**Hand-over note: linear axis for the rental cells**

The customer rents out modular handling cells to packing plants. Units go out for some months, come back knocked and full of carton dust, and leave again in another cell. They want a belt-driven linear axis module that carries a fixture back and forth, and would take about 500 a year.

**What it must do**
- Travel 290 mm between end stops. The stops catch a slow overrun only; their drive brakes from speed.
- Carry 600 kg (6,000 N down), 12,500 N sideways at guide level, or 240 Nm of roll.
- Pull with at least 1,650 N.
- Move a 150 kg fixture through the full travel in half a second. Its centre of gravity is up to 150 mm above the mounting face.

**What it must fit**
- At most 1,250 mm long, 300 wide and 210 high, and under 55 kg, so that two people can lift it.
- Frames and fixtures are built from the 45 mm profile system: 10 mm slots, M8 T-nuts. The unit lies across two cross members 500 mm apart, with free space beyond them.
- Their geared servomotor sits at the side, square to the travel. It gives up to 100 Nm and 400 rpm through a 38 mm shaft with a 10 mm key to DIN 6885. Its round flange is 150 mm across, enters 3 mm, and takes three M10 screws on a 135 mm circle.
- Motor, switches, cables and guards are theirs.

**Between hires**
Their fitters must take up guide play and re-oil the guide with hex keys and an oil can, with the fixture still on. Indoor use, dry, 5 to 40 °C, no washing down.

**Money**
They will pay about 3,400 euros. We need to build it for 1,900.

**Our side**
We saw, mill, turn and assemble in house. Within reach are foundries, moulders, extruders, sheet-metal and press shops, forges, grinders, heat treaters, platers, and the usual bearing and belt dealers.

# The design

**Half a second, and 12.5 kN from the side**

I start with the move. 290 mm in 0.5 s, half speeding up and half braking, needs 4 × 0.29 / 0.5² = 4.6 m/s² and a peak of 1.16 m/s. With about 12 kg of carriage, the belt pulls 162 × 4.6 = 750 N. That is mild. The 1,650 N pull and the static loads size the axis.

The pull sets the largest pulley: 100 Nm / 1,650 N is a 60.6 mm radius, so 121 mm of pitch diameter. The motor's 400 rpm sets the smallest: 1.16 m/s needs 174 mm a turn, or 55 mm. I take 32 teeth of AT10, which gives 320 mm a turn and 101.9 mm of pitch diameter. The pull is then 100 / 0.0509 = 1,963 N, and the fast move needs only 218 rpm.

For the guide I weigh two profiled ball rails against grooved rollers on round rods. The rails carry the load easily, but they need two accurate seats along the beam, and a worn runner block is replaced, not reset. Rollers can be set up to the rods with a key, which is what the fitters ask for. So four rollers, 72 mm across with upright axes, grip two 20 mm rods from outside. The rods are 80 mm apart and the rollers 135 mm apart along the travel.

Each roller carries 6,000 / 4 = 1,500 N vertically. Roll gives the same: the contact forces pass through the rod axes, so 240 / 0.08 / 2 = 1,500 N. A side load falls on the two rollers of one side, 6,250 N each. In the fast move, the fixture's centre of gravity is 217 mm above the rods, and a roller sees 368 N of weight and at most 560 N from pitching.

**Keeping it low and liftable**

The beam could stand on edge or lie flat. On edge, a 180 x 90 section brings the axis to 276.5 mm, over the 210 allowed. Flat, the stack is 4 mm of head cap below the beam, 90 of beam, 47.5 from there to the roller blocks' top, and 45 of plate: the load face ends at 186.5 mm. The same section in steel would weigh about 35 kg in place of 12 and break the 55 kg limit, so it is extruded 6063.

Sag is small. Counting only some 780 mm² of skin on each face, 42 mm from the middle, I = 2.75 × 10⁶ mm⁴, and 6,000 N at mid-span of 500 mm gives under 0.1 mm.

Length adds up as 290 travel, 300 carriage plate, and 25 of belt connector plus 30 of rubber buffer at each end: 700 mm of beam. Two 200 mm heads make 1,100. The belt's upper run lies in a channel of the guide, and its lower run goes back through a cavity in the beam, away from knocks.

**Holding the rods**

The rods are hardened, ground stainless 420 and snap into an extruded guide profile. Eighteen M8 screws in two rows bear on its upper jaws, so the same screws clamp the rods and hold the profile to the beam. At 18 Nm each pulls about 18 / (0.2 × 0.008) = 11 kN. With the carriage at a stop, the five pairs from mid-length outward hold 10 × 0.15 × 11.2 = 17 kN by friction, against 12.5. Friction scatters, and the screws' locking patches use up some of the torque, so this goes on the test list. If the joint slips, the plastic centring blocks must become steel keys.

Each roller sits on an eccentric bolt of hardened 42CrMo4 with a 1.5 mm throw, held in a split block. An M4 set screw turns it by up to 20 degrees, moving the roller 0.5 mm either way, and a second one locks it. Both are reached from the block's outer face. At full side load the first screw holds 6,250 × 1.5 / 5.85 = 1,600 N.

One casting serves as upper and lower half of every block. That is eight an axis and 4,000 a year, enough to pay for a die in A380. It needs draft and cored walls, and the split, boss and bores are machined in one set-up. A sprung felt at each end of a block wipes and oils the rod.

**Getting a 38 mm shaft through a belt wheel**

The customer's shaft fixes the drive. A 38 mm bore with its keyway leads to a hollow C45 shaft with 60 mm journals and 6212 bearings, 110 mm outside. Torsion is only about 3 MPa, so the bore decides the size, not the torque.

A split housing would let the pulley in, but would also split the bearing seats. I keep the pulley's flanges at 108 mm, so the finished cartridge of shaft, pulley and bearings slides sideways through one 110 mm bore and is kept by two retaining rings.

The return pulley, cut from the same toothed bar, idles on two 6009 bearings. Its axle slides in slots, and two M8 screws move it 6 mm either way for tension and tracking. Both housings are sawn from one upright extrusion: with 1,900 euros to build for and 500 a year, I don't want to pay for a second die.

Each head fits over two necked M16 studs in the beam's end. Cone-point M12 screws, driven from above, bear on the necks' outer flanks and draw the head on with an estimated 14 kN. Once the belt is drawn out, a head comes off whole, with its pulley.

**Where the belt ends**

A flat clamp with nine teeth is 90 mm long. Set beyond both ends of the plate, it would add 130 mm and use up nearly all the spare length. Instead each belt end turns up round a 12 mm nose in the connector, over a toothed bar, and down behind it in a recess of the plate. I estimate 3,700 N at most in the tight run. The nose leaves 3,700 × e^(−0.3 × π/2) = 2,300 N for the nine teeth, which should bear 3,300. The bend is tighter than a running belt allows, but it never flexes.

**Build and service**

Studs and T-nuts go into the beam first, then the guide with its rods. The carriage, built aside, runs on from the end and its rollers are set. Wipers, heads, belt and connectors follow, then buffers, covers and caps. There are no cables or hoses on the axis; the customer's switches fit the beam's side slots, and a cam fits the slot in the roller blocks.

Between hires, play is set and the felts oiled from the sides, with the fixture on. A worn felt draws out with its plug while the carriage stays on the rods.

**Check against the brief**

- Travel: met, 290 mm buffer to buffer.
- Size: met, 1,100 x 270 x 186.5 mm against 1,250 x 300 x 210.
- Mass: estimated at 49 kg, to be weighed.
- 6,000 N, 12,500 N and 240 Nm: to be tested, above all the guide's friction joint with the carriage at a stop.
- Pull: 1,963 N before friction, which leaves 313 N for rollers, felts and bearings; to be tested.
- Half-second move: 750 N and 218 rpm are within the drive; to be tested with a fixture.
- Frame and motor interfaces: met by size, with 10.1 mm slots every 45 mm, a 150 x 3 mm recess, three M10 on 135 mm and a 10 mm keyway; the 38 mm bore is to be gauged once pulley and bearings are pressed on.
- T-nuts: the heads and belt connectors close the ends of the frame and fixture slots, so on a finished axis only nuts that turn in through the slot's mouth will do. I have yet to ask whether the customer's are such; if not, we must slide nuts in during assembly.
- Fixture slots: met, except in the last 17 mm at each end of the plate, where the belt's recess leaves the three middle slots no hold for a T-nut.
- Play and oiling with hex keys and oil can: met; a 2 mm key moves each roller 0.5 mm either way, and each felt plug has a 2 mm oil hole.
- End stops: rubber buffers, for slow overrun only; to be tested.
- Carton dust, 5 to 40 °C: to be tested in use.
- Cost: not costed; parts and hours must be added up against the 1,900 euros before release. The shared head extrusion, the common pulley bar, the single block casting and the clipped-in rods serve it.

Of three weak spots, the first and last stay open. The felts are the guide's only seal, and the belt lies open to dust; if that fails in use, it needs a cover strip. The lower caps hang 4 mm below the beam, so the axis suits cross members but not a flat plate. The belt's grip in its clamp rests on an estimate until a pull test; should it give way, the toothed bar needs more teeth, and a thicker plate to make room for them.

design.py (build123d, millimetres) builds the pieces and their assembly, and ends with product, the parts list, where each made piece names the folder of its shop programs. Its other words: bodies: what moves as one, the first standing still; joins: how the copies of a body hold; joints: a tree, each at 0 in the pose drawn; flexible: thin and springy; stops: copies that meet at the end of a range; couples: gears, screws, belts and cables; springs: their two ends; order: each copy with the way it comes from, and how far; show: about six seconds of the product at work; stands: false if it is held, hung or bolted down; mounted: what a wall, door or bench holds; in_place: wound, tied or threaded where it sits; carries: the load of its use; yearly: how many are made in a year; spec: the ratings, loads, sizes and flows of such a product; tools: tool points with their payload. Part 1 of 2:

FILE: design.py
"""Belt-driven cam roller axis: 90 x 180 beam, four rollers on two 20 mm rods, AT10 belt, hollow drive shaft."""
import math

from build123d import *


# Build: lengths along the travel
BEAM_L, PLATE_L, HEAD_L = 700, 300, 200
CONNECTOR_T, BUFFER_OUT = 25, 30
STROKE = BEAM_L - PLATE_L - 2 * (CONNECTOR_T + BUFFER_OUT)
CARRIAGE_X = -60

# The 10 mm slot of the 45 mm profile system, and its M8 T-nut
GRID, SLOT_W, SLOT_LIP, SLOT_DEPTH, SLOT_INNER, SLOT_CHAMFER = 45, 10.1, 6, 13, 20, 3
PROFILE_R, MOULD_R = 1, 0.7
NUT_L, NUT_W, NUT_NECK, NUT_TOP, NUT_FOOT = 20, 19, 9.8, 1, 12

# Threads: pitch, clearance hole, cap head, key
PITCH = {3: 0.5, 4: 0.7, 5: 0.8, 6: 1, 8: 1.25, 10: 1.5, 12: 1.75, 16: 2}
CLEAR = {3: 3.4, 4: 4.5, 5: 5.5, 6: 6.6, 8: 9, 12: 13.5}
CAP_HEAD = {3: 5.5, 6: 10, 8: 13, 12: 18}
CAP_KEY = {3: 2.5, 6: 5, 8: 6, 12: 10}
COUNTERBORE = {6: 11, 8: 14, 12: 20}
BUTTON_HEAD = {4: (7.6, 2.2, 2.5), 8: (14, 4.4, 5)}  # ISO 7380: across, high, key
SUNK_HEAD = 11.2  # ISO 10642 M5

# Fits: lead-in chamfer; what a shaft is over size in a press fit and in a bearing
LEAD_IN, PRESS, K5 = 0.5, 0.04, 0.01
CRUSH, CRUSH_W, PEG_PLAY = 0.12, 1, 0.1  # a moulded peg is free in its hole; only its ribs are crushed

# Beam
BEAM_W, BEAM_H, BEAM_R = 180, 90, 4.5
BEAM_SLOT_INNER, BEAM_FLOOR, BEAM_WEB = 23, 4.5, 2.5
CORE, CORE_D = 26, 14  # the cores are tapped M16
BULB_W, BULB_H, BULB_AT, BULB_NECK = 9, 12, 35.5, 5
NOTCH_X, NOTCH_Y, NOTCH_W, NOTCH_DEPTH = BEAM_L / 2 - 125, 88, 25, 35

# End connector: two anchors in the beam's cores enter the head, and a cone-point M12 screw bears on each one's outer flank.
# At 30 N m the two draw the head onto the beam with 14 kN; x from the beam's end outward
ANCHOR_D, ANCHOR_PLAY, ANCHOR_FLOAT, ANCHOR_L = 22, 0.1, 0.6, 38  # one bore is a slot, by ANCHOR_FLOAT either way
ANCHOR_THREAD_L, ANCHOR_RELIEF_D, ANCHOR_RELIEF_L, CORE_THREAD_L = 28, 13, 4, 32
ANCHOR_KEY, ANCHOR_SOCKET, ANCHOR_KEY_DEPTH, ANCHOR_PILOT_DEPTH = 8, 8.1, 6, 9
NECK_D, NECK_L, NECK_END = 14, 3, 22.5
DRAW_L, DRAW_TIP_D, DRAW_GAP, DRAW_THREAD_Z, DRAW_ACCESS_D = 25, 3, 1, 82, 14  # the tip stays DRAW_GAP off the neck
DRAW_X = NECK_END + DRAW_GAP - DRAW_TIP_D / 2

# Guide profile and rods; heights above the beam's top
ROD_D, ROD_Y, ROD_Z, GUIDE_L = 20, 40, 25, BEAM_L - 0.6
GUIDE_W, GUIDE_H, GUIDE_CROWN, GUIDE_CROWN_W = 87, 44.5, 40.5, 32
CHANNEL_W, CHANNEL_Z, GROOVE_H = 54, 39, 7
GUIDE_LIP_Y, GUIDE_NIP = 41.5, 0.07  # the upper jaw is the shorter, and its seat is closed by the nip; the jaws spring 0.5 apart to take a rod
GUIDE_SHOULDER = [(GUIDE_W / 2, ROD_Z), (GUIDE_LIP_Y, ROD_Z), (GUIDE_LIP_Y, 38), (36, 39.5), (30.5, GUIDE_H)]
GUIDE_SEAT_Z, GUIDE_SEAT_D = 35.5, 15  # the screws bear on the upper jaw, and draw it onto the rod with at least 3 kN each
GUIDE_WEB_Z = 11
GUIDE_RELIEF = [(17.5, GUIDE_WEB_Z), (32.5, GUIDE_WEB_Z), (32.5, 7), (36.5, 7), (36.5, 22), (17.5, 22)]
GUIDE_SLIT_Y, GUIDE_SLIT_Z, GUIDE_SLIT_W = 17, 29, 4
GUIDE_VOID_W, GUIDE_VOID_H, GUIDE_VOID_Z, GUIDE_VOID_CHAMFER = 26, 21, 13.5, 5
GUIDE_SCREW_PITCH, GUIDE_SCREWS = 80, 9  # in each of two rows, tightened to 18 N m; their friction holds the side load
CENTRING_X, CENTRING_L, CENTRING_W, CENTRING_H = 2.5 * GUIDE_SCREW_PITCH, 30, 10, GROOVE_H + SLOT_DEPTH - 0.2
CENTRING_PEG, CENTRING_PEG_H, CENTRING_WALL = 4, 3, 2

# Heads; x from the beam's end outward, heights above the beam's underside
HEAD_W, HEAD_H, HEAD_BOW, HEAD_R = 125, 162.2, 11.5, 4
FLUTES, FLUTE_PITCH, FLUTE_R, FLUTE_DEPTH = 5, 10, 3, 1.5
CAVITY_W, CAVITY_R, END_WALL = 62, 2, 20
SHAFT_X, SHAFT_Z = 100, 84.7
RECESS_D, RECESS_DEPTH, BOLT_CIRCLE = 150, 3, 135
FLANGE_THREAD_L, SMALL_THREAD_L = 18, 11
WINDOW_W, WINDOW_H, WINDOW_R = 58, 13, 5
CAP_T, CAP_WALL, CAP_EDGE, CAP_SCREW_Y = 4, 2.5, 2, 47
CAP_RIB, CAP_RIB_PITCH, CAP_BOSS, CAP_LIP, CAP_LIP_L = 1.5, 40, 14, 1.5, 138
COVER_PLAY, COVER_HOLE = 1, 6.4
COVER_GROOVES, COVER_GROOVE_PITCH, COVER_GROOVE_W, COVER_GROOVE_DEPTH, COVER_GROOVE_END = 5, 8, 5, 0.6, 13
BUFFER_D, BUFFER_Y, BUFFER_Z, BUFFER_DISC, BUFFER_STUD, LOCK_NUT_H = 20, 25, 152.5, 2, 18, 5.2
BASE = CAP_T  # the lower caps hang below the beam: it is bolted to cross members, and the heads overhang

# AT10 belt and pulleys
BELT_PITCH, BELT_W, BELT_BACK, TOOTH_H, TOOTH_TIP, TOOTH_FLANK = 10, 50, 2, 2.5, 5, 25
TEETH, PULLEY_D, PULLEY_W, TOOTH_GAP_DEPTH, TOOTH_PLAY = 32, 100, 52, 2.35, 0.15
BELT_R = PULLEY_D / 2 - TOOTH_GAP_DEPTH + TOOTH_H  # the belt rests with its tooth tips on the floors of the gaps
FEED = TEETH * BELT_PITCH  # mm a turn
PULLEY_X = BEAM_L / 2 + SHAFT_X
BELT_TOP = SHAFT_Z + BELT_R + BELT_BACK
FLANGE_D, FLANGE_BORE, FLANGE_T, FLANGE_CIRCLE, FLANGE_SCREWS, FLANGE_TAP_L = 108, 70, 1.52, 85, 3, 10

# Drive shaft: bore 38 H7 with a DIN 6885 keyway; 6212 bearings; ANSI B27.7M circlips
SHAFT_L, SHAFT_BORE, KEYWAY_W, KEYWAY_DEPTH = 117, 38, 10, 3.3
BORE_TURNED = SHAFT_BORE + 0.02  # high in H7, as the press fits of pulley and bearings close the bore
BEARING_BORE, BEARING_D, BEARING_W = 60, 110, 22
BEARING_SEAT = BEARING_D + 0.02  # H7: the outer rings stand still under the belt's pull, and slide in by hand
RING_GROOVE_D, RING_T, RING_WIDTH, GROOVE_PLAY = 116.6, 2.8, 8.7, 0.15
SEAT_D, SEAT_PRESS, COLLAR_D, SPACER_BORE = 65, 0.07, 69, BEARING_BORE + 0.1
COLLAR_L = (CAVITY_W - PULLEY_W) / 2
KEY_W, KEY_H, KEY_L, KEY_SUNK, KEY_RISE = 18, 11, 50, 7, 4.4  # DIN 6885 A
RING_Y = CAVITY_W / 2 + BEARING_W

# Return pulley on 6009 bearings, and its take-up
IDLER_BORE, IDLER_D, IDLER_W = 45, 75, 16
IDLER_SEAT = IDLER_D - 0.03  # P7, as the outer rings turn in aluminium
IDLER_GROOVE_D, IDLER_RING_T, IDLER_RING_WIDTH = 78, 2.5, 6.6
IDLER_Y = PULLEY_W / 2 - IDLER_W
AXLE_D, AXLE_L, AXLE_PLAY, TAKE_UP = 35, 116, 0.06, 6
BUSH_GAP = 2  # the bushes' ends stay apart when both bearings are pressed home on their circlips
BUSH_COLLAR_D, BUSH_COLLAR_L, BUSH_L = 51, COLLAR_L - 0.4, (PULLEY_W - BUSH_GAP) / 2
TENSION_Y, TENSION_SEAT_X = 40, 182

# Carriage plate
PLATE_W, PLATE_H, PLATE_R, PLATE_Z = 270, 45, 3, 137.5
PLATE_VOID_D, PLATE_VOID_Z = 21, 17
PORT_D, PORT_THREAD_L = 10.2, 28
WAIST_VOID = [(2.5, 24), (2.5, 28), (8.5, 35), (8.5, 40.5)]
PLATE_CAP_T = 3
PLATE_CAP_PEG_L, PLATE_CAP_LUG, PLATE_CAP_LUG_Z = 8, (14, 2), 16.8

# Roller block; origin on the bolt's axis in the split, y away from the rod
ROLLER_D, ROLLER_W, ROLLER_BORE, ROLLER_HUB_W, ROLLER_HUB_D, ROLLER_TO_ROD = 72, 23.8, 25, 25.8, 38, 41
ARCH_R, CONTACT_ANGLE = 10.6, 30
ROLLER_Y = ROD_Y + ROLLER_TO_ROD
BLOCK_L, HALF_H, BLOCK_IN, BLOCK_OUT, BLOCK_R, BLOCK_EDGE, BLOCK_GAP = 135, 22.5, -30, PLATE_W / 2 - ROLLER_Y, 2, 1.5, 0.2
DRAFT_OUT, DRAFT_IN, CAST_WALL, CAST_END_WALL, CAST_WEB = 1, 3, 4, 6, 3
CAST_R, CAST_R_SMALL, CAST_CORNER = 1, 0.6, 2.2
SLIM_CORE, SLIM_CORE_L, SLIM_CORE_W = (43.5, -24), 18, 6
OVAL_CORE_R, OVAL_CORE_ANGLE, OVAL_CORE_L, OVAL_CORE_W = 44, 40, 15, 6
ROLLER_ROOM_D, BOSS_D, RIB_W, RIB_ANGLES = 78, 32, 4.5, (-90, 0, 135, 180)
JOURNAL_D, JOURNAL_PLAY, THROW, BOLT_L, BOLT_SEAT_L = 20, 0.03, 1.5, 44, ROLLER_HUB_W - 0.2
BOSS_FACED_D = ROLLER_HUB_D + 2 * THROW + 1  # boss and ribs are faced this far, so that the roller's inner ring bears on no cast face
BLOCK_SCREW_X, BLOCK_SCREW_Y, BLOCK_SCREW_SUNK = 43, 2.5 * GRID - ROLLER_Y, 9
BLOCK_RECESS_D, BLOCK_RELIEF_D, BLOCK_RELIEF = 16, 12, 8
DOWEL_X, DOWEL_Y, DOWEL_D, DOWEL_L, DOWEL_DEPTH = 45, -13.5, 10, 35, 18
BAR_L, BAR_W, BAR_FOOT = 106, 15.88, 11.5  # slot bar
TONGUE_L, TONGUE_W, TONGUE_OUT, TONGUE_SEAT_L, TONGUE_SEAT_W, TONGUE_SEAT_DEPTH = 102, 9.95, 2.3, 103, 10, 2.5
HEEL_RIBS, HEEL_X, HEEL_RELIEF, HEEL_R = (24, BLOCK_SCREW_X), 45, 0.5, 5
BLOCK_FLOOR_Y, PLUG_BAY_X = BLOCK_OUT - SLOT_DEPTH, 45

# Setting of a roller, from the block's outer face: two M4 screws bear on flats of the eccentric bolt, on opposite sides of its axis.
# The upper turns it, by 20 degrees either way, until the play is gone; the lower is then run up to its flat. The roller's load
# thus seats the journals in their bores, and the upper screw stops only the throw's torque: 1,600 N at the rated side load.
LOCK_ARM, LOCK_L, LOCK_MOUTH, LOCK_Z = 7.5, 16, 14.5, (HALF_H + ROLLER_HUB_W / 2) / 2
FLAT_X, FLAT_Y, FLAT_W = 0.5, 2, 4.8
KEY_CHANNEL_W, LOCK_SKEW = 6, math.degrees(math.asin(LOCK_ARM / BLOCK_OUT))  # the key's way opens in the middle of the outer face
LOCK_LINE = Rot(0, 0, LOCK_SKEW) * Pos(LOCK_ARM, 0)

# Wiper: plug, spring and felt hang together, and the felt is oiled through the plug
FELT_X, FELT_T, FELT_H, FELT_BACK, TANG_W, TANG_L, DUCT_PLAY = 58.5, 6, 15, 21, 3, 6, 0.2
PLUG_L, PLUG_H, PLUG_T, PLUG_X, PLUG_SCREW_X, PLUG_SCREW_Z = 20, 18, 2.5, 56.5, 52, 5
PLUG_Y = BLOCK_FLOOR_Y + PLUG_H / 2 * math.tan(math.radians(DRAFT_IN))
SPIGOT_D, SPIGOT_TIP_D, SPIGOT_GRIP_L, SPIGOT_L, PLUG_THREAD_L = 4.58, 4, 2, 9, 7
OIL_HOLE_D = 2
SPRING_D, SPRING_WIRE, SPRING_COILS, SPRING_FREE, SPRING_L = 5.5, 0.5, 14, 27, PLUG_Y - FELT_BACK

# Belt connector; x from the plate's end outward, heights above the belt's back
CONNECTOR_W, CONNECTOR_H, CONNECTOR_R, CONNECTOR_EDGE = 180, 45, 3, 1.5
CONNECTOR_SCREW_Y, CONNECTOR_SCREW_Z, CONNECTOR_SUNK = 1.5 * GRID, PLATE_Z + PLATE_H / 2 - BELT_TOP, 12.5
POCKET_W, POCKET_H, POCKET_DEPTH, POCKET_R, TRACK_W, TRACK_X = 98, 42.5, 6.2, 5, BELT_W + 1, 11
NOSE_R, NOSE_W, NOSE_PILOT = 12, 52, 2

# The belt's end turns up round the nose, over the toothed clamp, and down behind it in a recess of the plate. Its nine teeth
# bear 3,300 N; the nose's friction leaves them 2,300 N of the tight run's 3,700 N. These bends are fixed, and never flex.
BELT_NIP = 0.2  # the belt's squeeze when the clamp's ends seat on the pocket's floor
CLAMP_W, CLAMP_R, CLAMP_Z, LOOP_Z, TAIL_Z = 86, 11.8, 5, 28.5, 1
FRONT_TEETH, LOOP_TEETH, TAIL_TEETH = 2, 4, 3
CLAMP_X = TRACK_X + BELT_NIP - BELT_BACK - CLAMP_R
CLAMP_TOOTHED_W, CLAMP_SUNK, CLAMP_PILOT_DEPTH = BELT_W + 0.4, 9, 5
LOOP_ROOM_W, LOOP_ROOM_R = 94, 8
LOOP_ROOM_L, LOOP_ROOM_H = CLAMP_R + BELT_BACK - CLAMP_X + 0.2, BELT_TOP + LOOP_Z + CLAMP_R + BELT_BACK + 0.5 - PLATE_Z
CLAMP_SCREW_Y, CLAMP_NUT_HEAD, CLAMP_NUT_HEAD_L, CLAMP_NUT_PLAY = 35, 20, 4, 0.3
CLAMP_NUT_D, CLAMP_NUT_L, CLAMP_NUT_THREAD_L, CLAMP_NUT_PILOT_D, CLAMP_NUT_PILOT_L = 12, 23, 11, 11.8, 9

MIN_Z = (Align.CENTER, Align.CENTER, Align.MIN)
MAX_Z = (Align.CENTER, Align.CENTER, Align.MAX)
SIDES = (-1, 1)


def tan(degrees):
    return math.tan(math.radians(degrees))


def polygon(points):
    """A face through the corners, whichever way round they run."""
    turning = sum(a[0] * b[1] - b[0] * a[1] for a, b in zip(points, points[1:] + points[:1]))
    return Face(Wire.make_polygon(points if turning > 0 else points[::-1]))


def symmetric(half):
    """A face from the corners of its right half."""
    return polygon(half + [(-x, y) for x, y in reversed(half) if x])


def turned(profile):
    """A section of (radius, z) corners, to revolve about Z."""
    return Plane.XZ * polygon(profile)


def tap_drill(size):
    return PORT_D if size == 12 else round(size - PITCH[size] + 0.01, 1)


def drill_depth(size, length):
    """Full-diameter depth of the hole under a blind thread."""
    return length + 2 * PITCH[size]


def tapped_hole(size, length):
    """The room of a blind thread and its drill, from z = 0 down."""
    core, depth = tap_drill(size) / 2, drill_depth(size, length)
    with BuildPart() as hole:
        revolve(turned([(0, 0), (size / 2, 0), (size / 2, -length), (core, -length), (core, -depth), (0, -depth - core * tan(31))]), Axis.Z)
    return hole.part


def mouth(diameter, size=LEAD_IN):
    """The lead-in chamfer of a bore that runs from z = 0 down."""
    with BuildPart() as cone:
        Cone(diameter / 2 - size, diameter / 2 + size, 2 * size, align=MAX_Z)
    return cone.part


def ribbed_peg(hole, length):
    """A moulded peg on z = 0, with four ribs that are crushed in its hole."""
    r = hole / 2
    with BuildPart() as peg:
        with BuildSketch():
            with PolarLocations(r, 4, 45):
                Rectangle(r, CRUSH_W)
            Circle(r + CRUSH, mode=Mode.INTERSECT)
            Circle(r - PEG_PLAY / 2)
        extrude(amount=length)
        revolve(turned([(r - LEAD_IN, length), (r + LEAD_IN, length), (r + LEAD_IN, length - 3 * LEAD_IN)]), Axis.Z, mode=Mode.SUBTRACT)
    return peg.part


def t_slot():
    """The 10 mm slot, its mouth at the origin and its floor toward -y."""
    return symmetric([(SLOT_W / 2, 1), (SLOT_W / 2, -SLOT_LIP), (SLOT_INNER / 2, -SLOT_LIP),
                      (SLOT_INNER / 2, SLOT_CHAMFER - SLOT_DEPTH), (SLOT_INNER / 2 - SLOT_CHAMFER, -SLOT_DEPTH)])


def tooth(play=0.0):
    """An AT10 tooth, its root on x = 0 and its tip toward -x; with play at its flanks, the gap that takes it."""
    tip, over = TOOTH_TIP / 2 + play, 1
    root = tip + (TOOTH_H + over) * tan(TOOTH_FLANK)
    return polygon([(over, root), (-TOOTH_H, tip), (-TOOTH_H, -tip), (over, -root)])


# ---------------------------------------------------------------- beam and guide

def beam_section():
    """Two braced 90 mm cells with the belt's diamond cavity between them, about the section's middle."""
    top, mid = BEAM_H / 2, GRID / 2
    lip, floor = top - SLOT_LIP, top - SLOT_DEPTH
    near, far, roof = mid - BEAM_SLOT_INNER / 2, mid + BEAM_SLOT_INNER / 2, floor - BEAM_FLOOR
    with BuildSketch() as flank:
        add(polygon([(mid - SLOT_W / 2, top + 1), (mid - SLOT_W / 2, lip), (near, lip), (near, floor), (floor - BEAM_WEB, floor),
                     (far, far + BEAM_WEB), (far, lip), (mid + SLOT_W / 2, lip), (mid + SLOT_W / 2, top + 1)]))
        mirror(about=Plane.YZ)
        add(symmetric([(CORE / 2 - BEAM_WEB, CORE / 2), (roof - BEAM_WEB, roof), (BULB_NECK / 2, roof), (BULB_NECK / 2, BULB_AT)]))
        with Locations((0, BULB_AT)):
            SlotOverall(BULB_H, BULB_W, rotation=90)
    with BuildSketch() as section:
        RectangleRounded(BEAM_W, BEAM_H, BEAM_R)
        with Locations(*[Location((side * GRID, 0), angle) for side in SIDES for angle in (0, 180, -90 * side)]):
            add(flank.sketch, mode=Mode.SUBTRACT)
        waist = (GRID - CORE / 2, CORE / 2 - BEAM_WEB)
        add(symmetric([(0, top - BEAM_WEB), waist, (waist[0], -waist[1]), (0, BEAM_WEB - top)]), mode=Mode.SUBTRACT)
        fillet(corners(section.sketch_local), PROFILE_R)
        with GridLocations(2 * GRID, 0, 2, 1):
            Circle(CORE_D / 2, mode=Mode.SUBTRACT)
    return section.sketch


def corners(sketch):
    """The sharp corners of a section."""
    ends = [(tuple(edge @ t), edge % t) for edge in sketch.edges() for t in (0, 1)]
    sharp = []
    for vertex in sketch.vertices():
        point = tuple(vertex)
        first, second = [way for place, way in ends if math.dist(place, point) < 1e-4]
        if abs(first.dot(second)) < 0.99:
            sharp.append(vertex)
    return sharp


def make_beam():
    with BuildPart() as beam:
        extrude(Plane.YZ.offset(-BEAM_L / 2) * beam_section(), BEAM_L, dir=(1, 0, 0))
        with BuildSketch(Plane.XY.offset(BEAM_H / 2)):
            with GridLocations(2 * NOTCH_X, 2 * NOTCH_Y + NOTCH_W, 2, 2):
                SlotCenterToCenter(NOTCH_W, NOTCH_W, rotation=90)
        extrude(amount=-NOTCH_DEPTH, mode=Mode.SUBTRACT)
        with Locations(*[Plane((side * BEAM_L / 2, 0, 0), (0, 1, 0), (side, 0, 0)) for side in SIDES]):
            with GridLocations(2 * GRID, 0, 2, 1):
                Hole(16 / 2, CORE_THREAD_L)
                add(mouth(16), mode=Mode.SUBTRACT)
    return beam.part


def make_anchor():
    """Necked M16 stud of the end connector; its shoulder, z = 0, seats on the beam's end"""
    body, neck, relief, c = (ANCHOR_D - ANCHOR_PLAY) / 2, NECK_D / 2, ANCHOR_RELIEF_D / 2, 2 * LEAD_IN
    flank, thread = body - neck, 16 / 2
    with BuildPart() as anchor:
        revolve(turned([(0, -ANCHOR_THREAD_L), (relief, -ANCHOR_THREAD_L), (thread, thread - relief - ANCHOR_THREAD_L),
                        (thread, -ANCHOR_RELIEF_L), (relief, -ANCHOR_RELIEF_L), (relief, 0), (body, 0),
                        (body, NECK_END - NECK_L - flank), (neck, NECK_END - NECK_L), (neck, NECK_END), (body, NECK_END + flank),
                        (body, ANCHOR_L - c), (body - c, ANCHOR_L), (0, ANCHOR_L)]), Axis.Z)
        with BuildSketch(Plane.XY.offset(ANCHOR_L)):
            RegularPolygon(ANCHOR_SOCKET / 2, 6, major_radius=False)
        extrude(amount=-ANCHOR_KEY_DEPTH, mode=Mode.SUBTRACT)
        with Locations((0, 0, ANCHOR_L)):
            Hole(ANCHOR_KEY / 2, ANCHOR_PILOT_DEPTH)
    return anchor.part


def guide_section():
    with BuildSketch() as flank:
        with Locations((ROD_Y, ROD_Z)):
            Circle(ROD_D / 2)
        with Locations((ROD_Y, ROD_Z - GUIDE_NIP)):
            Circle(ROD_D / 2, mode=Mode.INTERSECT)
        add(polygon(GUIDE_RELIEF))
        with Locations(((GUIDE_SLIT_Y + ROD_Y) / 2, GUIDE_SLIT_Z)):
            SlotOverall(ROD_Y - GUIDE_SLIT_Y, GUIDE_SLIT_W)
        with Locations((GRID / 2, 0)):
            Rectangle(SLOT_W, 2 * GROOVE_H)
        mirror(about=Plane.YZ)
    with BuildSketch() as void:
        with Locations((0, GUIDE_VOID_Z)):
            Rectangle(GUIDE_VOID_W, GUIDE_VOID_H)
        chamfer(void.vertices(), GUIDE_VOID_CHAMFER)
    with BuildSketch() as section:
        add(symmetric([(GUIDE_W / 2, 0), *GUIDE_SHOULDER, (CHANNEL_W / 2, GUIDE_H), (CHANNEL_W / 2, CHANNEL_Z),
                       (GUIDE_CROWN_W / 2 + GUIDE_CROWN - CHANNEL_Z, CHANNEL_Z), (GUIDE_CROWN_W / 2, GUIDE_CROWN)]))
        add([flank.sketch, void.sketch], mode=Mode.SUBTRACT)
        with Locations((0, GUIDE_CROWN)):
            add(t_slot(), mode=Mode.SUBTRACT)
        fillet(corners(section.sketch_local), PROFILE_R / 2)
    return section.sketch


def make_guide_profile():
    with BuildPart() as guide:
        extrude(Plane.YZ.offset(-GUIDE_L / 2) * guide_section(), GUIDE_L, dir=(1, 0, 0))
        with Locations((0, 0, GUIDE_H)):
            with GridLocations(GUIDE_SCREW_PITCH, GRID, GUIDE_SCREWS, 2):
                CounterBoreHole(CLEAR[8] / 2, GUIDE_SEAT_D / 2, GUIDE_H - GUIDE_SEAT_Z)
        with GridLocations(2 * CENTRING_X, GRID, 2, 2):
            Cylinder(CENTRING_PEG / 2, GUIDE_WEB_Z + 1, align=MIN_Z, mode=Mode.SUBTRACT)
    return guide.part


def make_guide_rod():
    with BuildPart() as rod:
        Cylinder(ROD_D / 2, GUIDE_L)
        chamfer(rod.edges().filter_by(GeomType.CIRCLE), 2 * LEAD_IN)
    return rod.part


def make_centring_block():
    """Keys the guide profile's groove to the beam's slot; open side on z = 0"""
    with BuildPart() as block:
        with BuildSketch():
            RectangleRounded(CENTRING_L, CENTRING_W, CENTRING_WALL)
        extrude(amount=CENTRING_H, taper=0.5)
        with BuildSketch():
            RectangleRounded(CENTRING_L - 2 * CENTRING_WALL, CENTRING_W - 2 * CENTRING_WALL, CENTRING_WALL / 2)
        extrude(amount=CENTRING_H - CENTRING_WALL, taper=1, mode=Mode.SUBTRACT)
        fillet(block.edges(Select.LAST).group_by(Axis.Z)[-1], MOULD_R)
        with Locations((0, 0, CENTRING_H)):
            add(ribbed_peg(CENTRING_PEG, CENTRING_PEG_H))
    return block.part


# ---------------------------------------------------------------- heads

ANCHORS = ROUND_SEAT, SLOT_SEAT = [(side * GRID, BEAM_H / 2) for side in SIDES]
BUFFERS = [(side * BUFFER_Y, BUFFER_Z) for side in SIDES]
WINDOWS = [(0, SHAFT_Z + side * PULLEY_D / 2) for side in SIDES]
INNER_FACE = Plane((0, 0, 0), (0, -1, 0), (-1, 0, 0))


def recess_floor(side):
    return Plane((SHAFT_X, side * (HEAD_W / 2 - RECESS_DEPTH), SHAFT_Z), (1, 0, 0), (0, side, 0))


def head_outline(inset=0.0):
    half, shoulder = HEAD_W / 2 - inset, HEAD_L - HEAD_BOW - inset
    with BuildSketch() as outline:
        with BuildLine():
            Polyline((shoulder, half), (inset, half), (inset, -half), (shoulder, -half))
            ThreePointArc((shoulder, -half), (HEAD_L - inset, 0), (shoulder, half))
        make_face()
        fillet(outline.vertices().group_by(Axis.X)[0], HEAD_R)
        fillet(outline.vertices().group_by(Axis.X)[-1], CAP_WALL)
    return outline.sketch


def head_section():
    """The upright extrusion that both housings are sawn from."""
    bow_r = (HEAD_W**2 / 4 + HEAD_BOW**2) / (2 * HEAD_BOW)
    step = math.degrees(FLUTE_PITCH / bow_r)
    with BuildSketch() as section:
        add(head_outline())
        with Locations((HEAD_L - bow_r, 0)):
            with PolarLocations(bow_r + FLUTE_R - FLUTE_DEPTH, FLUTES, -step * (FLUTES - 1) / 2, step * FLUTES):
                Circle(FLUTE_R, mode=Mode.SUBTRACT)
        fillet(corners(section.sketch_local), PROFILE_R / 2)
        with Locations((HEAD_L / 2, 0)):
            RectangleRounded(HEAD_L - 2 * END_WALL, CAVITY_W, CAVITY_R, mode=Mode.SUBTRACT)
    return section.sketch


def head_housing():
    """What the two housings share."""
    with BuildPart() as housing:
        extrude(head_section(), HEAD_H)
        with Locations(*map(recess_floor, SIDES)):
            Cylinder(RECESS_D / 2, RECESS_DEPTH, align=MIN_Z, mode=Mode.SUBTRACT)
        with BuildSketch(INNER_FACE):
            with Locations(*WINDOWS):
                RectangleRounded(WINDOW_W, WINDOW_H, WINDOW_R)
            with Locations(*BUFFERS):
                Circle(6 / 2)
        extrude(amount=-END_WALL, mode=Mode.SUBTRACT)
        with BuildSketch(INNER_FACE):  # one anchor locates the head and the other clocks it
            with Locations(ROUND_SEAT):
                Circle(ANCHOR_D / 2)
            with Locations(SLOT_SEAT):
                SlotCenterToCenter(2 * ANCHOR_FLOAT, ANCHOR_D)
        extrude(amount=-ANCHOR_L - 1, mode=Mode.SUBTRACT)
        chamfer(housing.edges(Select.LAST).group_by(Axis.X)[0], LEAD_IN)
        with Locations(*[(DRAW_X, y, HEAD_H) for y, z in ANCHORS]):  # the head screws go in from under the upper cap
            CounterBoreHole(12 / 2, DRAW_ACCESS_D / 2, HEAD_H - DRAW_THREAD_Z, HEAD_H - BEAM_H / 2)
        with Locations(Pos(SHAFT_X, 0, HEAD_H), Pos(SHAFT_X, 0, 0) * Rot(180, 0, 0)):
            with GridLocations(0, 2 * CAP_SCREW_Y, 1, 2):
                add(tapped_hole(5, SMALL_THREAD_L), mode=Mode.SUBTRACT)
    return housing.part


def make_drive_housing():
    """The gearbox flange bolts to the +y side; the -y side takes a cover."""
    with BuildPart() as housing:
        add(head_housing())
        with Locations(recess_floor(1)):
            Hole(BEARING_SEAT / 2)
        with Locations(Plane((SHAFT_X, -CAVITY_W / 2, SHAFT_Z), z_dir=(0, 1, 0))):  # leads the first bearing into its seat
            add(mouth(BEARING_D, 2 * LEAD_IN), mode=Mode.SUBTRACT)
        for side, size, length in ((1, 10, FLANGE_THREAD_L), (-1, 5, SMALL_THREAD_L)):
            with Locations(recess_floor(side)):
                add(mouth(BEARING_D), mode=Mode.SUBTRACT)
                with Locations((0, 0, RING_Y + RECESS_DEPTH - HEAD_W / 2)):
                    Cylinder(RING_GROOVE_D / 2, RING_T + GROOVE_PLAY, align=MIN_Z, mode=Mode.SUBTRACT)
                with PolarLocations(BOLT_CIRCLE / 2, 3):
                    add(tapped_hole(size, length), mode=Mode.SUBTRACT)
    return housing.part


def make_return_housing():
    with BuildPart() as housing:
        add(head_housing())
        with Locations(*map(recess_floor, SIDES)):
            with PolarLocations(BOLT_CIRCLE / 2, 3):
                add(tapped_hole(5, SMALL_THREAD_L), mode=Mode.SUBTRACT)
        with BuildSketch(recess_floor(1)):  # take-up slots
            SlotCenterToCenter(2 * TAKE_UP, AXLE_D + AXLE_PLAY)
        extrude(amount=-HEAD_W, mode=Mode.SUBTRACT)
        with Locations(Plane.YZ.offset(TENSION_SEAT_X)):  # tension screws
            with Locations(*[(side * TENSION_Y, SHAFT_Z) for side in SIDES]):
                Hole(CLEAR[8] / 2, TENSION_SEAT_X - SHAFT_X)
                Cylinder(COUNTERBORE[8] / 2, HEAD_L - TENSION_SEAT_X, align=MIN_Z, mode=Mode.SUBTRACT)
    return housing.part


def make_head_cap():
    """Ribbed lid with a lip that enters the housing; its rim is on z = 0."""
    hollow = CAP_T - CAP_WALL
    lip_l, lip_w = CAP_LIP_L, CAVITY_W - COVER_PLAY
    with BuildPart() as cap:
        extrude(head_outline(), CAP_T, taper=1)
        fillet(cap.edges().group_by(Axis.Z)[-1], CAP_EDGE)
        with BuildSketch():
            add(head_outline(CAP_WALL))
            with Locations((SHAFT_X, 0)):
                with GridLocations(0, 2 * CAP_SCREW_Y, 1, 2):
                    Circle(CAP_BOSS / 2, mode=Mode.SUBTRACT)
                with GridLocations(CAP_RIB_PITCH, 0, 3, 1):
                    Rectangle(CAP_RIB, HEAD_W, mode=Mode.SUBTRACT)
        extrude(amount=hollow, mode=Mode.SUBTRACT)
        fillet(cap.edges(Select.LAST).group_by(Axis.Z)[-1], MOULD_R)
        with BuildSketch(Plane.XY.offset(hollow)):
            with Locations((HEAD_L / 2, 0)):
                RectangleRounded(lip_l, lip_w, CAVITY_R + CAP_RIB)
                RectangleRounded(lip_l - 2 * CAP_RIB, lip_w - 2 * CAP_RIB, CAVITY_R, mode=Mode.SUBTRACT)
        extrude(amount=-hollow - CAP_LIP)
        with Locations(*[(SHAFT_X, side * CAP_SCREW_Y, CAP_T) for side in SIDES]):
            CounterSinkHole(CLEAR[5] / 2, SUNK_HEAD / 2, counter_sink_angle=90)
    return cap.part


def make_side_cover():
    with BuildPart() as cover:
        with BuildSketch():
            Circle((RECESS_D - COVER_PLAY) / 2)
        extrude(amount=RECESS_DEPTH, taper=1)
        with BuildSketch(Plane.XY.offset(RECESS_DEPTH)):
            with Locations((COVER_GROOVE_END - RECESS_D / 2, 0)):
                with GridLocations(0, COVER_GROOVE_PITCH, 1, COVER_GROOVES):
                    SlotOverall(RECESS_D, COVER_GROOVE_W)
        extrude(amount=-COVER_GROOVE_DEPTH, mode=Mode.SUBTRACT)
        with Locations((0, 0, RECESS_DEPTH)):
            with PolarLocations(BOLT_CIRCLE / 2, 3):
                CounterSinkHole(COVER_HOLE / 2, SUNK_HEAD / 2, counter_sink_angle=90)
    return cover.part


def make_hollow_shaft():
    """The bore's keyway faces +x, the pulley's key -x."""
    end, shoulder, c = SHAFT_L / 2, CAVITY_W / 2, 2 * LEAD_IN
    bore, journal, seat = BORE_TURNED / 2, (BEARING_BORE + K5) / 2, (SEAT_D + SEAT_PRESS) / 2
    with BuildPart() as shaft:
        revolve(turned([(bore, c - end), (bore + c, -end), (journal - c, -end), (journal, c - end),
                        (journal, LEAD_IN - PULLEY_W / 2), (seat - c, LEAD_IN - PULLEY_W / 2), (seat, c + LEAD_IN - PULLEY_W / 2),
                        (seat, PULLEY_W / 2), (COLLAR_D / 2, PULLEY_W / 2), (COLLAR_D / 2, shoulder), (journal, shoulder),
                        (journal, end - c), (journal - c, end), (bore + c, end), (bore, end - c)]), Axis.Z)
        Box(SHAFT_BORE / 2 + KEYWAY_DEPTH, KEYWAY_W, SHAFT_L, align=(Align.MIN, Align.CENTER, Align.CENTER), mode=Mode.SUBTRACT)
        with BuildSketch(Plane.YZ.offset(KEY_SUNK - SEAT_D / 2)):
            SlotOverall(KEY_L, KEY_W, rotation=90)
        extrude(amount=-KEY_H, mode=Mode.SUBTRACT)
    return shaft.part


def make_spacer_ring():
    """Between the drive pulley and its second bearing"""
    with BuildPart() as ring:
        Cylinder(COLLAR_D / 2, COLLAR_L, align=MIN_Z)
        Hole(SPACER_BORE / 2)
        chamfer(ring.edges().filter_by(GeomType.CIRCLE), LEAD_IN)
    return ring.part


PULLEY_FACES = [Rot(turn, 0, 0) * Pos(0, 0, PULLEY_W / 2) for turn in (0, 180)]


def pulley_section():
    with BuildSketch() as section:
        Circle(PULLEY_D / 2)
        with PolarLocations(BELT_R, TEETH):
            add(tooth(TOOTH_PLAY), mode=Mode.SUBTRACT)
        fillet(section.vertices(), PROFILE_R / 2)
    return section.sketch


def pulley(bore):
    """32 teeth AT10, tapped for a flange on each face"""
    with BuildPart() as wheel:
        extrude(Pos(0, 0, -PULLEY_W / 2) * pulley_section(), PULLEY_W)
        Hole(bore / 2)
        with Locations(*PULLEY_FACES):
            add(mouth(bore), mode=Mode.SUBTRACT)
            with PolarLocations(FLANGE_CIRCLE / 2, FLANGE_SCREWS):
                add(tapped_hole(4, FLANGE_TAP_L), mode=Mode.SUBTRACT)
    return wheel.part


def make_drive_pulley():
    """Its keyway faces +x."""
    with BuildPart() as wheel:
        add(pulley(SEAT_D), rotation=(0, 0, 180))
        Box(SEAT_D / 2 + KEY_RISE, KEY_W, PULLEY_W, align=(Align.MIN, Align.CENTER, Align.CENTER), mode=Mode.SUBTRACT)
    return wheel.part


def make_return_pulley():
    width = IDLER_RING_T + GROOVE_PLAY
    with BuildPart() as wheel:
        add(pulley(IDLER_SEAT))
        with Locations(*[(0, 0, side * (IDLER_Y - width / 2)) for side in SIDES]):
            Cylinder(IDLER_GROOVE_D / 2, width, mode=Mode.SUBTRACT)
    return wheel.part


def make_pulley_flange():
    """Keeps the belt on the teeth"""
    with BuildPart() as flange:
        with BuildSketch():
            Circle(FLANGE_D / 2)
            Circle(FLANGE_BORE / 2, mode=Mode.SUBTRACT)
            with PolarLocations(FLANGE_CIRCLE / 2, FLANGE_SCREWS):
                Circle(CLEAR[4] / 2, mode=Mode.SUBTRACT)
        extrude(amount=FLANGE_T)
    return flange.part


def make_return_axle():
    """Its ends slide in the take-up slots, drawn by a screw through each"""
    with BuildPart() as axle:
        Cylinder((AXLE_D - AXLE_PLAY) / 2, AXLE_L)
        chamfer(axle.edges().filter_by(GeomType.CIRCLE), 2 * LEAD_IN)
        with Locations(Plane.YZ):
            with GridLocations(0, 2 * TENSION_Y, 1, 2):
                Hole(8 / 2)
    return axle.part


def make_bearing_bush():
    """Its collar stands on z = 0 and spaces the bearing from the housing's wall."""
    bore, seat, collar, c = AXLE_D / 2, (IDLER_BORE + K5) / 2, BUSH_COLLAR_D / 2, LEAD_IN
    with BuildPart() as bush:
        revolve(turned([(bore, c - BUSH_L), (bore + c, -BUSH_L), (seat - c, -BUSH_L), (seat, c - BUSH_L), (seat, 0), (collar, 0),
                        (collar, BUSH_COLLAR_L - c), (collar - c, BUSH_COLLAR_L), (bore + c, BUSH_COLLAR_L), (bore, BUSH_COLLAR_L - c)]), Axis.Z)
    return bush.part


# ---------------------------------------------------------------- carriage

def plate_section():
    with BuildSketch() as section:
        with Locations((0, PLATE_H / 2)):
            RectangleRounded(PLATE_W, PLATE_H, PLATE_R)
            with GridLocations(GRID, 0, 6, 1):
                Circle(PORT_D / 2, mode=Mode.SUBTRACT)
        with Locations(*[(k * GRID, PLATE_H) for k in range(-2, 3)], *[Location((side * PLATE_W / 2, PLATE_H / 2), -90 * side) for side in SIDES]):
            add(t_slot(), mode=Mode.SUBTRACT)
        with GridLocations(GRID, 0, 6, 1):
            add(t_slot(), rotation=180, mode=Mode.SUBTRACT)
            add(symmetric(WAIST_VOID), mode=Mode.SUBTRACT)
        fillet(corners(section.sketch_local), PROFILE_R)
        with Locations((0, PLATE_VOID_Z)):
            with GridLocations(GRID, 0, 5, 1):
                Circle(PLATE_VOID_D / 2, mode=Mode.SUBTRACT)
    return section.sketch


def make_carriage_plate():
    with BuildPart() as plate:
        extrude(Plane.YZ.offset(-PLATE_L / 2) * plate_section(), PLATE_L, dir=(1, 0, 0))
        with Locations(*[Plane((side * PLATE_L / 2, 0, PLATE_H / 2), (0, 1, 0), (side, 0, 0)) for side in SIDES]):
            with GridLocations(2 * CONNECTOR_SCREW_Y, 0, 2, 1):
                Hole(12 / 2, PORT_THREAD_L)
        with BuildSketch():  # room for the belt clamps; its back wall keeps each belt's tail in mesh
            with GridLocations(PLATE_L, 0, 2, 1):
                RectangleRounded(2 * LOOP_ROOM_L, LOOP_ROOM_W, LOOP_ROOM_R)
        extrude(amount=LOOP_ROOM_H, mode=Mode.SUBTRACT)
    return plate.part


def make_plate_cap():
    """A hollow peg presses into the plate's screw port; a lug in the cavity above keeps the cap square."""
    with BuildPart() as cap:
        with BuildSketch():
            RectangleRounded(GRID - 0.2, PLATE_H, PLATE_R)
        extrude(amount=PLATE_CAP_T, taper=1)
        fillet(cap.edges().group_by(Axis.Z)[-1], PROFILE_R)
        add(ribbed_peg(PORT_D, PLATE_CAP_PEG_L), rotation=(180, 0, 0))
        with BuildSketch(Plane.XY.offset(-PLATE_CAP_PEG_L)):
            Circle(PORT_D / 2 - CAP_RIB)
        extrude(amount=PLATE_CAP_PEG_L, taper=1, mode=Mode.SUBTRACT)
        with Locations((0, PLATE_CAP_LUG_Z)):
            Box(*PLATE_CAP_LUG, PLATE_CAP_T, align=MAX_Z)
    return cap.part


def block_skin():
    """The outside of a block half."""
    with BuildPart() as skin:
        with BuildSketch():
            with Locations((0, (BLOCK_IN + BLOCK_OUT) / 2)):
                RectangleRounded(BLOCK_L - BLOCK_GAP, BLOCK_OUT - BLOCK_IN, BLOCK_R)
        extrude(amount=HALF_H, taper=DRAFT_OUT)
        fillet(skin.edges().group_by(Axis.Z)[-1], BLOCK_EDGE)
    return skin.part


def cored_pocket(face, depth):
    """A drafted pocket with a rounded floor, from a face along its normal."""
    with BuildPart() as pocket:
        extrude(face, depth, taper=DRAFT_IN)
        fillet(pocket.faces().sort_by(Axis((0, 0, 0), face.normal_at()))[-1].edges(), CAST_R)
    return pocket.part


def block_casting():
    """A block half before its bores; the split is on z = 0."""
    lean, room_r, boss_z = tan(DRAFT_IN), ROLLER_ROOM_D / 2, ROLLER_HUB_W / 2
    wing, neck, lip_y = SLOT_INNER / 2, SLOT_W / 2, BLOCK_OUT - SLOT_LIP
    duct_w, duct_h = FELT_T / 2 + DUCT_PLAY, FELT_H / 2 + DUCT_PLAY
    inner_x, outer_x = FELT_X - duct_w, BLOCK_L / 2 - CAST_END_WALL
    screws = [(side * BLOCK_SCREW_X, BLOCK_SCREW_Y) for side in SIDES]
    outer_face = Plane((0, 0, HALF_H), (-1, 0, 0), (0, 0, -1))
    with BuildSketch(Plane.XY.offset(boss_z)) as bays:  # between the ribs that carry the boss
        Circle(room_r - 2 * CAST_R)
        Circle(BOSS_D / 2, mode=Mode.SUBTRACT)
        for angle in RIB_ANGLES:
            Rectangle(room_r, RIB_W, rotation=angle, align=(Align.MIN, Align.CENTER), mode=Mode.SUBTRACT)
        with Locations(LOCK_LINE):
            Rectangle(KEY_CHANNEL_W + 2 * CAST_WEB, room_r, align=(Align.CENTER, Align.MIN), mode=Mode.SUBTRACT)
        with Locations((0, BLOCK_IN + CAST_WALL)):
            Rectangle(BLOCK_L, room_r, align=(Align.CENTER, Align.MAX), mode=Mode.SUBTRACT)
        fillet(corners(bays.sketch_local), CAST_CORNER)
    with BuildSketch() as flanks:  # between the roller and the felt ducts
        add(symmetric([(inner_x - CAST_WEB, DOWEL_Y + DOWEL_D / 2 + CAST_WEB), (inner_x - CAST_WEB, BLOCK_SCREW_Y - BLOCK_RELIEF_D / 2 - CAST_WEB)]))
        Circle(room_r + CAST_WEB, mode=Mode.SUBTRACT)
        fillet(flanks.vertices(), CAST_CORNER)
        with Locations(*[(side * SLIM_CORE[0], SLIM_CORE[1]) for side in SIDES]):
            RectangleRounded(SLIM_CORE_L, SLIM_CORE_W, CAST_CORNER)
        with Locations(*[Rot(0, 0, side * OVAL_CORE_ANGLE) * Pos(0, OVAL_CORE_R) for side in SIDES]):
            SlotOverall(OVAL_CORE_L, OVAL_CORE_W)
    with BuildSketch() as backs:  # over the ducts and the slot
        add(polygon([(inner_x, BLOCK_IN + CAST_WALL), (outer_x, BLOCK_IN + CAST_WALL), (outer_x, BLOCK_OUT - CAST_WALL),
                     (KEY_CHANNEL_W / 2 + CAST_WALL + 1, BLOCK_OUT - CAST_WALL), (KEY_CHANNEL_W / 2 + CAST_WALL + 1, room_r + CAST_WEB),
                     (inner_x, room_r + CAST_WEB)]))
        with Locations(*[(x, BLOCK_OUT) for x in HEEL_RIBS]):  # a side load pries on the outer rim
            Rectangle(RIB_W, 2 * SLOT_DEPTH, mode=Mode.SUBTRACT)
        fillet(backs.vertices(), CAST_CORNER)
        mirror(about=Plane.YZ)
    with BuildPart() as half:
        add(block_skin())
        add(cored_pocket(Face(Wire.make_circle(room_r)), boss_z), mode=Mode.SUBTRACT)
        for plane, sketch, depth in ((Plane.XY.offset(boss_z), bays, HALF_H - CAST_WALL - boss_z), (Plane.XY, flanks, HALF_H - CAST_WALL),
                                     (outer_face, backs, HALF_H - wing - CAST_WALL)):
            add([cored_pocket(plane * face, depth) for face in sketch.sketch_local.faces()], mode=Mode.SUBTRACT)
        with BuildSketch(Plane.YZ) as slot:  # half of a 10 mm slot, for a switch cam
            add(polygon([(BLOCK_OUT + 1, 0), (BLOCK_FLOOR_Y, 0), (BLOCK_FLOOR_Y + wing * lean, wing),
                         (lip_y - (wing - neck) * lean, wing), (lip_y, neck), (BLOCK_OUT + 1, neck)]))
            fillet(slot.vertices().group_by(Axis.Y)[-1], CAST_R_SMALL)
        extrude(amount=BLOCK_L, both=True, mode=Mode.SUBTRACT)
        with BuildSketch(Plane.XZ.offset(1 - lip_y)):  # the lip ends short of the felt plugs
            add(polygon([(PLUG_BAY_X, 0), (BLOCK_L, 0), (BLOCK_L, wing), (PLUG_BAY_X + wing * lean, wing)]))
            mirror(about=Plane.YZ)
        extrude(amount=-SLOT_DEPTH, mode=Mode.SUBTRACT)
        with BuildSketch(Plane.XZ) as ducts:
            with GridLocations(2 * FELT_X, 0, 2, 1):
                add(symmetric([(duct_w + duct_h * lean, 0), (duct_w, duct_h)]))
            fillet(ducts.vertices().group_by(Axis.Y)[-1], CAST_R_SMALL)
        extrude(amount=BLOCK_OUT, both=True, mode=Mode.SUBTRACT)
        with BuildSketch(Plane(LOCK_LINE * Plane.XZ.offset(-LOCK_MOUTH).location)) as channel:  # the key's way to the lock screw
            floor = LOCK_Z - KEY_CHANNEL_W / 2
            add(symmetric([(KEY_CHANNEL_W / 2, floor), (KEY_CHANNEL_W / 2 + (HALF_H - floor) * lean, HALF_H)]))
            fillet(channel.vertices().group_by(Axis.Y)[0], CAST_CORNER)
        extrude(amount=-BLOCK_OUT, mode=Mode.SUBTRACT)
        for screw_at in screws:  # the head's recess, and a relief from the split
            for plane, diameter, depth in ((outer_face, BLOCK_RECESS_D, BLOCK_SCREW_SUNK), (Plane.XY, BLOCK_RELIEF_D, BLOCK_RELIEF)):
                add(cored_pocket(plane * Pos(*screw_at) * Face(Wire.make_circle(diameter / 2)), depth), mode=Mode.SUBTRACT)
    return half.part


def make_block_half():
    """Two of these, split to split, make a roller block."""
    with BuildPart() as half:
        add(block_casting())
        with Locations(Pos(0, 0, ROLLER_HUB_W / 2) * Rot(180, 0, 0)):
            Hole(JOURNAL_D / 2)
            add(mouth(JOURNAL_D), mode=Mode.SUBTRACT)
        with Locations(*[Pos(side * DOWEL_X, DOWEL_Y) * Rot(180, 0, 0) for side in SIDES]):
            Cylinder(DOWEL_D / 2, DOWEL_DEPTH, align=MAX_Z, mode=Mode.SUBTRACT)
            add(mouth(DOWEL_D), mode=Mode.SUBTRACT)
        with Locations(*[(side * BLOCK_SCREW_X, BLOCK_SCREW_Y) for side in SIDES]):
            Hole(CLEAR[8] / 2)
        with Locations(LOCK_LINE * Pos(0, 0, LOCK_Z) * Rot(-90, 0, 0)):
            Cylinder(4 / 2, LOCK_MOUTH, align=MIN_Z, mode=Mode.SUBTRACT)
        with Locations(Plane((PLUG_SCREW_X, PLUG_Y, PLUG_SCREW_Z), z_dir=(0, 1, 0))):
            add(tapped_hole(3, PLUG_THREAD_L), mode=Mode.SUBTRACT)
        with BuildSketch(Plane.XY.offset(HALF_H)):
            with Locations((0, BLOCK_SCREW_Y)):
                SlotOverall(TONGUE_SEAT_L, TONGUE_SEAT_W)
        extrude(amount=-TONGUE_SEAT_DEPTH, mode=Mode.SUBTRACT)
        with BuildSketch(Plane.XY.offset(HALF_H)):  # the corners over the felt plugs stay clear of the plate
            with Locations((HEEL_X, BLOCK_FLOOR_Y - 1)):
                RectangleRounded(GRID, GRID, HEEL_R, align=(Align.MIN, Align.MIN))
            mirror(about=Plane.YZ)
        extrude(amount=-HEEL_RELIEF, mode=Mode.SUBTRACT)
    return half.part


def make_slot_bar():
    """The nut of a block's two screws. Its tongue stands out of the plate's face, z = 0, and keys the block against side loads"""
    with BuildPart() as bar:
        with BuildSketch(Plane.XY.offset(-SLOT_LIP)):
            Rectangle(BAR_L, BAR_W)
        extrude(amount=SLOT_LIP - BAR_FOOT)
        with BuildSketch(Plane.XY.offset(-SLOT_LIP)):
            SlotOverall(TONGUE_L, TONGUE_W)
        extrude(amount=SLOT_LIP + TONGUE_OUT)
        with GridLocations(2 * BLOCK_SCREW_X, 0, 2, 1):
            Hole(8 / 2)
    return bar.part


def make_eccentric_bolt():
    """Journals on Z; the roller's seat is thrown toward +x, and the flats for the lock screws face +y."""
    with BuildPart() as bolt:
        Cylinder((JOURNAL_D - JOURNAL_PLAY) / 2, BOLT_L)
        chamfer(bolt.edges().filter_by(GeomType.CIRCLE), LEAD_IN)
        with Locations((THROW, 0)):
            Cylinder((ROLLER_BORE + K5) / 2, BOLT_SEAT_L)
        chamfer(bolt.edges().filter_by(GeomType.CIRCLE).group_by(SortBy.RADIUS)[-1], LEAD_IN)
        with BuildSketch(Plane.XZ.offset(-FLAT_Y)):
            with Locations(*[(side * (FLAT_X + JOURNAL_D / 2), side * LOCK_Z) for side in SIDES]):
                SlotOverall(JOURNAL_D, FLAT_W)
        extrude(amount=-JOURNAL_D / 2, mode=Mode.SUBTRACT)
    return bolt.part

def make_felt():
    """Oiled wiper; its tang is squeezed into the spring's end coils. The origin is on the rod's axis."""
    with BuildPart() as felt:
        with BuildSketch():
            Rectangle(ROLLER_TO_ROD + FELT_BACK, FELT_H, align=(Align.MIN, Align.CENTER))
            Rectangle(ROLLER_TO_ROD + FELT_BACK + TANG_L, TANG_W, align=(Align.MIN, Align.CENTER))
            Circle(ROD_D / 2, mode=Mode.SUBTRACT)
        extrude(amount=FELT_T)
    return felt.part


def make_felt_spring():
    """The room that the coils take as fitted"""
    with BuildPart() as spring:
        Cylinder(SPRING_D / 2, SPRING_L, align=MIN_Z)
        Hole(SPRING_D / 2 - SPRING_WIRE)
    return spring.part


def make_felt_plug():
    """Shuts a felt duct; the spring is tight on its spigot, which points to -z and leads oil to the felt's tang."""
    with BuildPart() as plug:
        with BuildSketch():
            with Locations((PLUG_X - FELT_X, 0)):
                RectangleRounded(PLUG_L, PLUG_H, PROFILE_R)
        extrude(amount=PLUG_T, taper=1)
        revolve(turned([(0, 0), (SPIGOT_D / 2, 0), (SPIGOT_D / 2, -SPIGOT_GRIP_L), (SPIGOT_TIP_D / 2, -SPIGOT_L), (0, -SPIGOT_L)]), Axis.Z)
        with Locations((0, 0, PLUG_T)):
            CounterSinkHole(OIL_HOLE_D / 2, OIL_HOLE_D / 2 + LEAD_IN, counter_sink_angle=90)
        with Locations((PLUG_SCREW_X - FELT_X, -PLUG_SCREW_Z)):
            Hole(CLEAR[3] / 2)
    return plug.part


def make_belt_connector():
    """The belt's end turns up round the nose, in the pocket that faces the plate."""
    front = Plane((CONNECTOR_T, 0, CONNECTOR_SCREW_Z), (0, 1, 0), (1, 0, 0))
    with BuildSketch(Plane.XZ) as nose:
        with Locations((POCKET_DEPTH, -NOSE_PILOT)):
            Rectangle(TRACK_X + NOSE_R - POCKET_DEPTH, NOSE_R + NOSE_PILOT, align=(Align.MIN, Align.MIN))
        with Locations((TRACK_X + NOSE_R, NOSE_R)):
            Circle(NOSE_R, mode=Mode.SUBTRACT)
    with BuildPart() as connector:
        with BuildSketch(Plane.YZ):
            RectangleRounded(CONNECTOR_W, CONNECTOR_H, CONNECTOR_R, align=(Align.CENTER, Align.MIN))
        extrude(amount=CONNECTOR_T)
        fillet(connector.edges().group_by(Axis.X)[-1], CONNECTOR_EDGE)
        with BuildSketch(Plane.YZ):
            RectangleRounded(POCKET_W, 2 * POCKET_H, POCKET_R)
        extrude(amount=POCKET_DEPTH, mode=Mode.SUBTRACT)
        with BuildSketch(Plane.YZ):  # the track centres the belt
            RectangleRounded(TRACK_W, 2 * POCKET_H, POCKET_R)
        extrude(amount=TRACK_X, mode=Mode.SUBTRACT)
        extrude(nose.sketch, NOSE_W / 2, both=True, mode=Mode.SUBTRACT)
        for side in SIDES:  # the nose's radius runs out beside the belt
            revolve(Pos(0, side * NOSE_W / 2) * nose.sketch, Axis((0, side * NOSE_W / 2, -NOSE_PILOT), (-side, 0, 0)), 180, mode=Mode.SUBTRACT)
        with Locations(front):
            with GridLocations(2 * CONNECTOR_SCREW_Y, 0, 2, 1):
                CounterBoreHole(CLEAR[12] / 2, COUNTERBORE[12] / 2, CONNECTOR_SUNK)
            with GridLocations(2 * CLAMP_SCREW_Y, 0, 2, 1):
                CounterBoreHole(CLAMP_NUT_D / 2, CLAMP_NUT_HEAD / 2, CLAMP_NUT_HEAD_L)
                with Locations((0, 0, -CLAMP_NUT_HEAD_L)):
                    add(mouth(CLAMP_NUT_D), mode=Mode.SUBTRACT)
    return connector.part


def clamp_teeth(front, tail):
    """Where the belt's teeth lie on the clamp: before it, over it and behind it; x from the plate's end, y above the belt's back."""
    centre = Pos(CLAMP_X, LOOP_Z)
    return [*[centre * Pos(CLAMP_R, -(k + 0.5) * BELT_PITCH) for k in range(front)],
            *[centre * Rot(0, 0, (k + 0.5) * 180 / LOOP_TEETH) * Pos(CLAMP_R, 0) for k in range(LOOP_TEETH)],
            *[centre * Rot(0, 0, 180) * Pos(CLAMP_R, (k + 0.5) * BELT_PITCH) for k in range(tail)]]


def clamp_outline(radius, foot):
    """Round above the loop's centre, and straight from there down to foot."""
    with BuildSketch() as outline:
        with BuildLine():
            Polyline((CLAMP_X - radius, LOOP_Z), (CLAMP_X - radius, foot), (CLAMP_X + radius, foot), (CLAMP_X + radius, LOOP_Z))
            CenterArc((CLAMP_X, LOOP_Z), radius, 0, 180)
        make_face()
    return outline.sketch


def clamp_section():
    with BuildSketch() as section:
        add(clamp_outline(CLAMP_R, CLAMP_Z))
        with Locations(*clamp_teeth(TAIL_TEETH, TAIL_TEETH)):
            add(tooth(), mode=Mode.SUBTRACT)
    return section.sketch


def make_belt_clamp():
    """Toothed bar that the belt's end is wrapped over. Its ends seat on the connector, and the nuts' pilots take the belt's pull"""
    with BuildPart() as clamp:
        extrude(Plane.XZ * clamp_section(), CLAMP_W / 2, both=True)
        with Locations(Plane((POCKET_DEPTH, 0, CONNECTOR_SCREW_Z), (0, 1, 0), (1, 0, 0))):
            with GridLocations(CLAMP_TOOTHED_W + CLAMP_W, 0, 2, 1):
                Box(CLAMP_W, CONNECTOR_H, CLAMP_R, align=MIN_Z, mode=Mode.SUBTRACT)
            with GridLocations(2 * CLAMP_SCREW_Y, 0, 2, 1):
                Hole(CLAMP_NUT_D / 2, CLAMP_PILOT_DEPTH)
                add(mouth(CLAMP_NUT_D), mode=Mode.SUBTRACT)
        with Locations(Plane((CLAMP_X - CLAMP_R, 0, CONNECTOR_SCREW_Z), (0, 1, 0), (-1, 0, 0))):
            with GridLocations(2 * CLAMP_SCREW_Y, 0, 2, 1):
                CounterBoreHole(CLEAR[6] / 2, COUNTERBORE[6] / 2, CLAMP_SUNK)
    return clamp.part


def make_clamp_nut():
    """Blind M6 nut with a flush head; its open end, on z = 0, is a pilot for the belt clamp."""
    body, head, neck = (CLAMP_NUT_D + PRESS) / 2, (CLAMP_NUT_HEAD - CLAMP_NUT_PLAY) / 2, CLAMP_NUT_HEAD_L - CLAMP_NUT_L
    pilot = CLAMP_NUT_PILOT_D / 2
    with BuildPart() as nut:
        revolve(turned([(0, 0), (pilot - LEAD_IN, 0), (pilot, -LEAD_IN), (pilot, -CLAMP_NUT_PILOT_L), (body, -CLAMP_NUT_PILOT_L - LEAD_IN),
                        (body, neck), (head, neck), (head, LEAD_IN - CLAMP_NUT_L), (head - LEAD_IN, -CLAMP_NUT_L), (0, -CLAMP_NUT_L)]), Axis.Z)
        add(tapped_hole(6, CLAMP_NUT_THREAD_L), mode=Mode.SUBTRACT)
    return nut.part


# ---------------------------------------------------------------- bought parts

def make_belt():
    """The run round both pulleys."""
    count, r = round(2 * PULLEY_X / BELT_PITCH), BELT_R
    half = [Location((k * BELT_PITCH - PULLEY_X, r), 90) for k in range(count)]
    half += [Pos(PULLEY_X, 0) * Rot(0, 0, 90 - k * 360 / TEETH) * Pos(r, 0) for k in range(TEETH // 2)]
    tip, root = TOOTH_TIP / 2, TOOTH_TIP / 2 + TOOTH_H * tan(TOOTH_FLANK)
    sag = math.sqrt(r**2 - root**2) - r
    flanks = [(sag, root), (-TOOTH_H, tip), (-TOOTH_H, -tip), (sag, -root)]
    teeth = Wire.make_polygon([(end * place * Pos(*corner)).position for end in ENDS for place in half for corner in flanks])
    with BuildSketch() as back:
        SlotCenterToCenter(2 * PULLEY_X, 2 * (BELT_R + BELT_BACK))
    with BuildPart() as belt:
        extrude(Pos(0, 0, -BELT_W / 2) * Face(back.wire(), [teeth]), BELT_W, dir=(0, 0, 1), clean=False)
    return belt.part


def make_belt_end():
    """The end of the same belt, which travels with its clamp."""
    root = CLAMP_X + CLAMP_R
    with BuildSketch() as bend:
        with Locations((root + BELT_BACK + NOSE_R, NOSE_R)):
            Circle(NOSE_R + BELT_BACK)
            Circle(NOSE_R, mode=Mode.SUBTRACT)
        with Locations((root, 0)):
            Rectangle(NOSE_R, NOSE_R, align=(Align.MIN, Align.MIN), mode=Mode.INTERSECT)
    with BuildPart() as end:
        with BuildSketch(Plane.XZ):
            add(clamp_outline(CLAMP_R + BELT_BACK, TAIL_Z))
            add(clamp_outline(CLAMP_R, 0), mode=Mode.SUBTRACT)
            with Locations((root, 0)):
                Rectangle(NOSE_R, NOSE_R, align=(Align.MIN, Align.MIN), mode=Mode.SUBTRACT)
            add(bend.sketch)
            with Locations(*clamp_teeth(FRONT_TEETH, TAIL_TEETH)):
                add(tooth())
            with Locations((CLAMP_X - CLAMP_R, TAIL_Z)):
                Rectangle(BELT_PITCH, BELT_PITCH, align=(Align.CENTER, Align.MAX), mode=Mode.SUBTRACT)
        extrude(amount=BELT_W / 2, both=True)
    return end.part


def ball_row(bore, outside, width, play=0.0):
    """The room that a deep-groove bearing's balls run in"""
    return Pos(0, 0, width / 2) * Torus((outside + bore) / 4, 0.15 * (outside - bore) + play, mode=Mode.PRIVATE)


def make_inner_ring(bore, outside, width, raceway=None):
    """A bearing's inner ring, standing on z = 0."""
    with BuildPart() as ring:
        Cylinder(outside / 2, width, align=MIN_Z)
        Hole(bore / 2)
        chamfer(ring.edges().filter_by(GeomType.CIRCLE).group_by(SortBy.RADIUS)[0], 2 * LEAD_IN)
        if raceway:
            add(raceway, mode=Mode.SUBTRACT)
    return ring.part
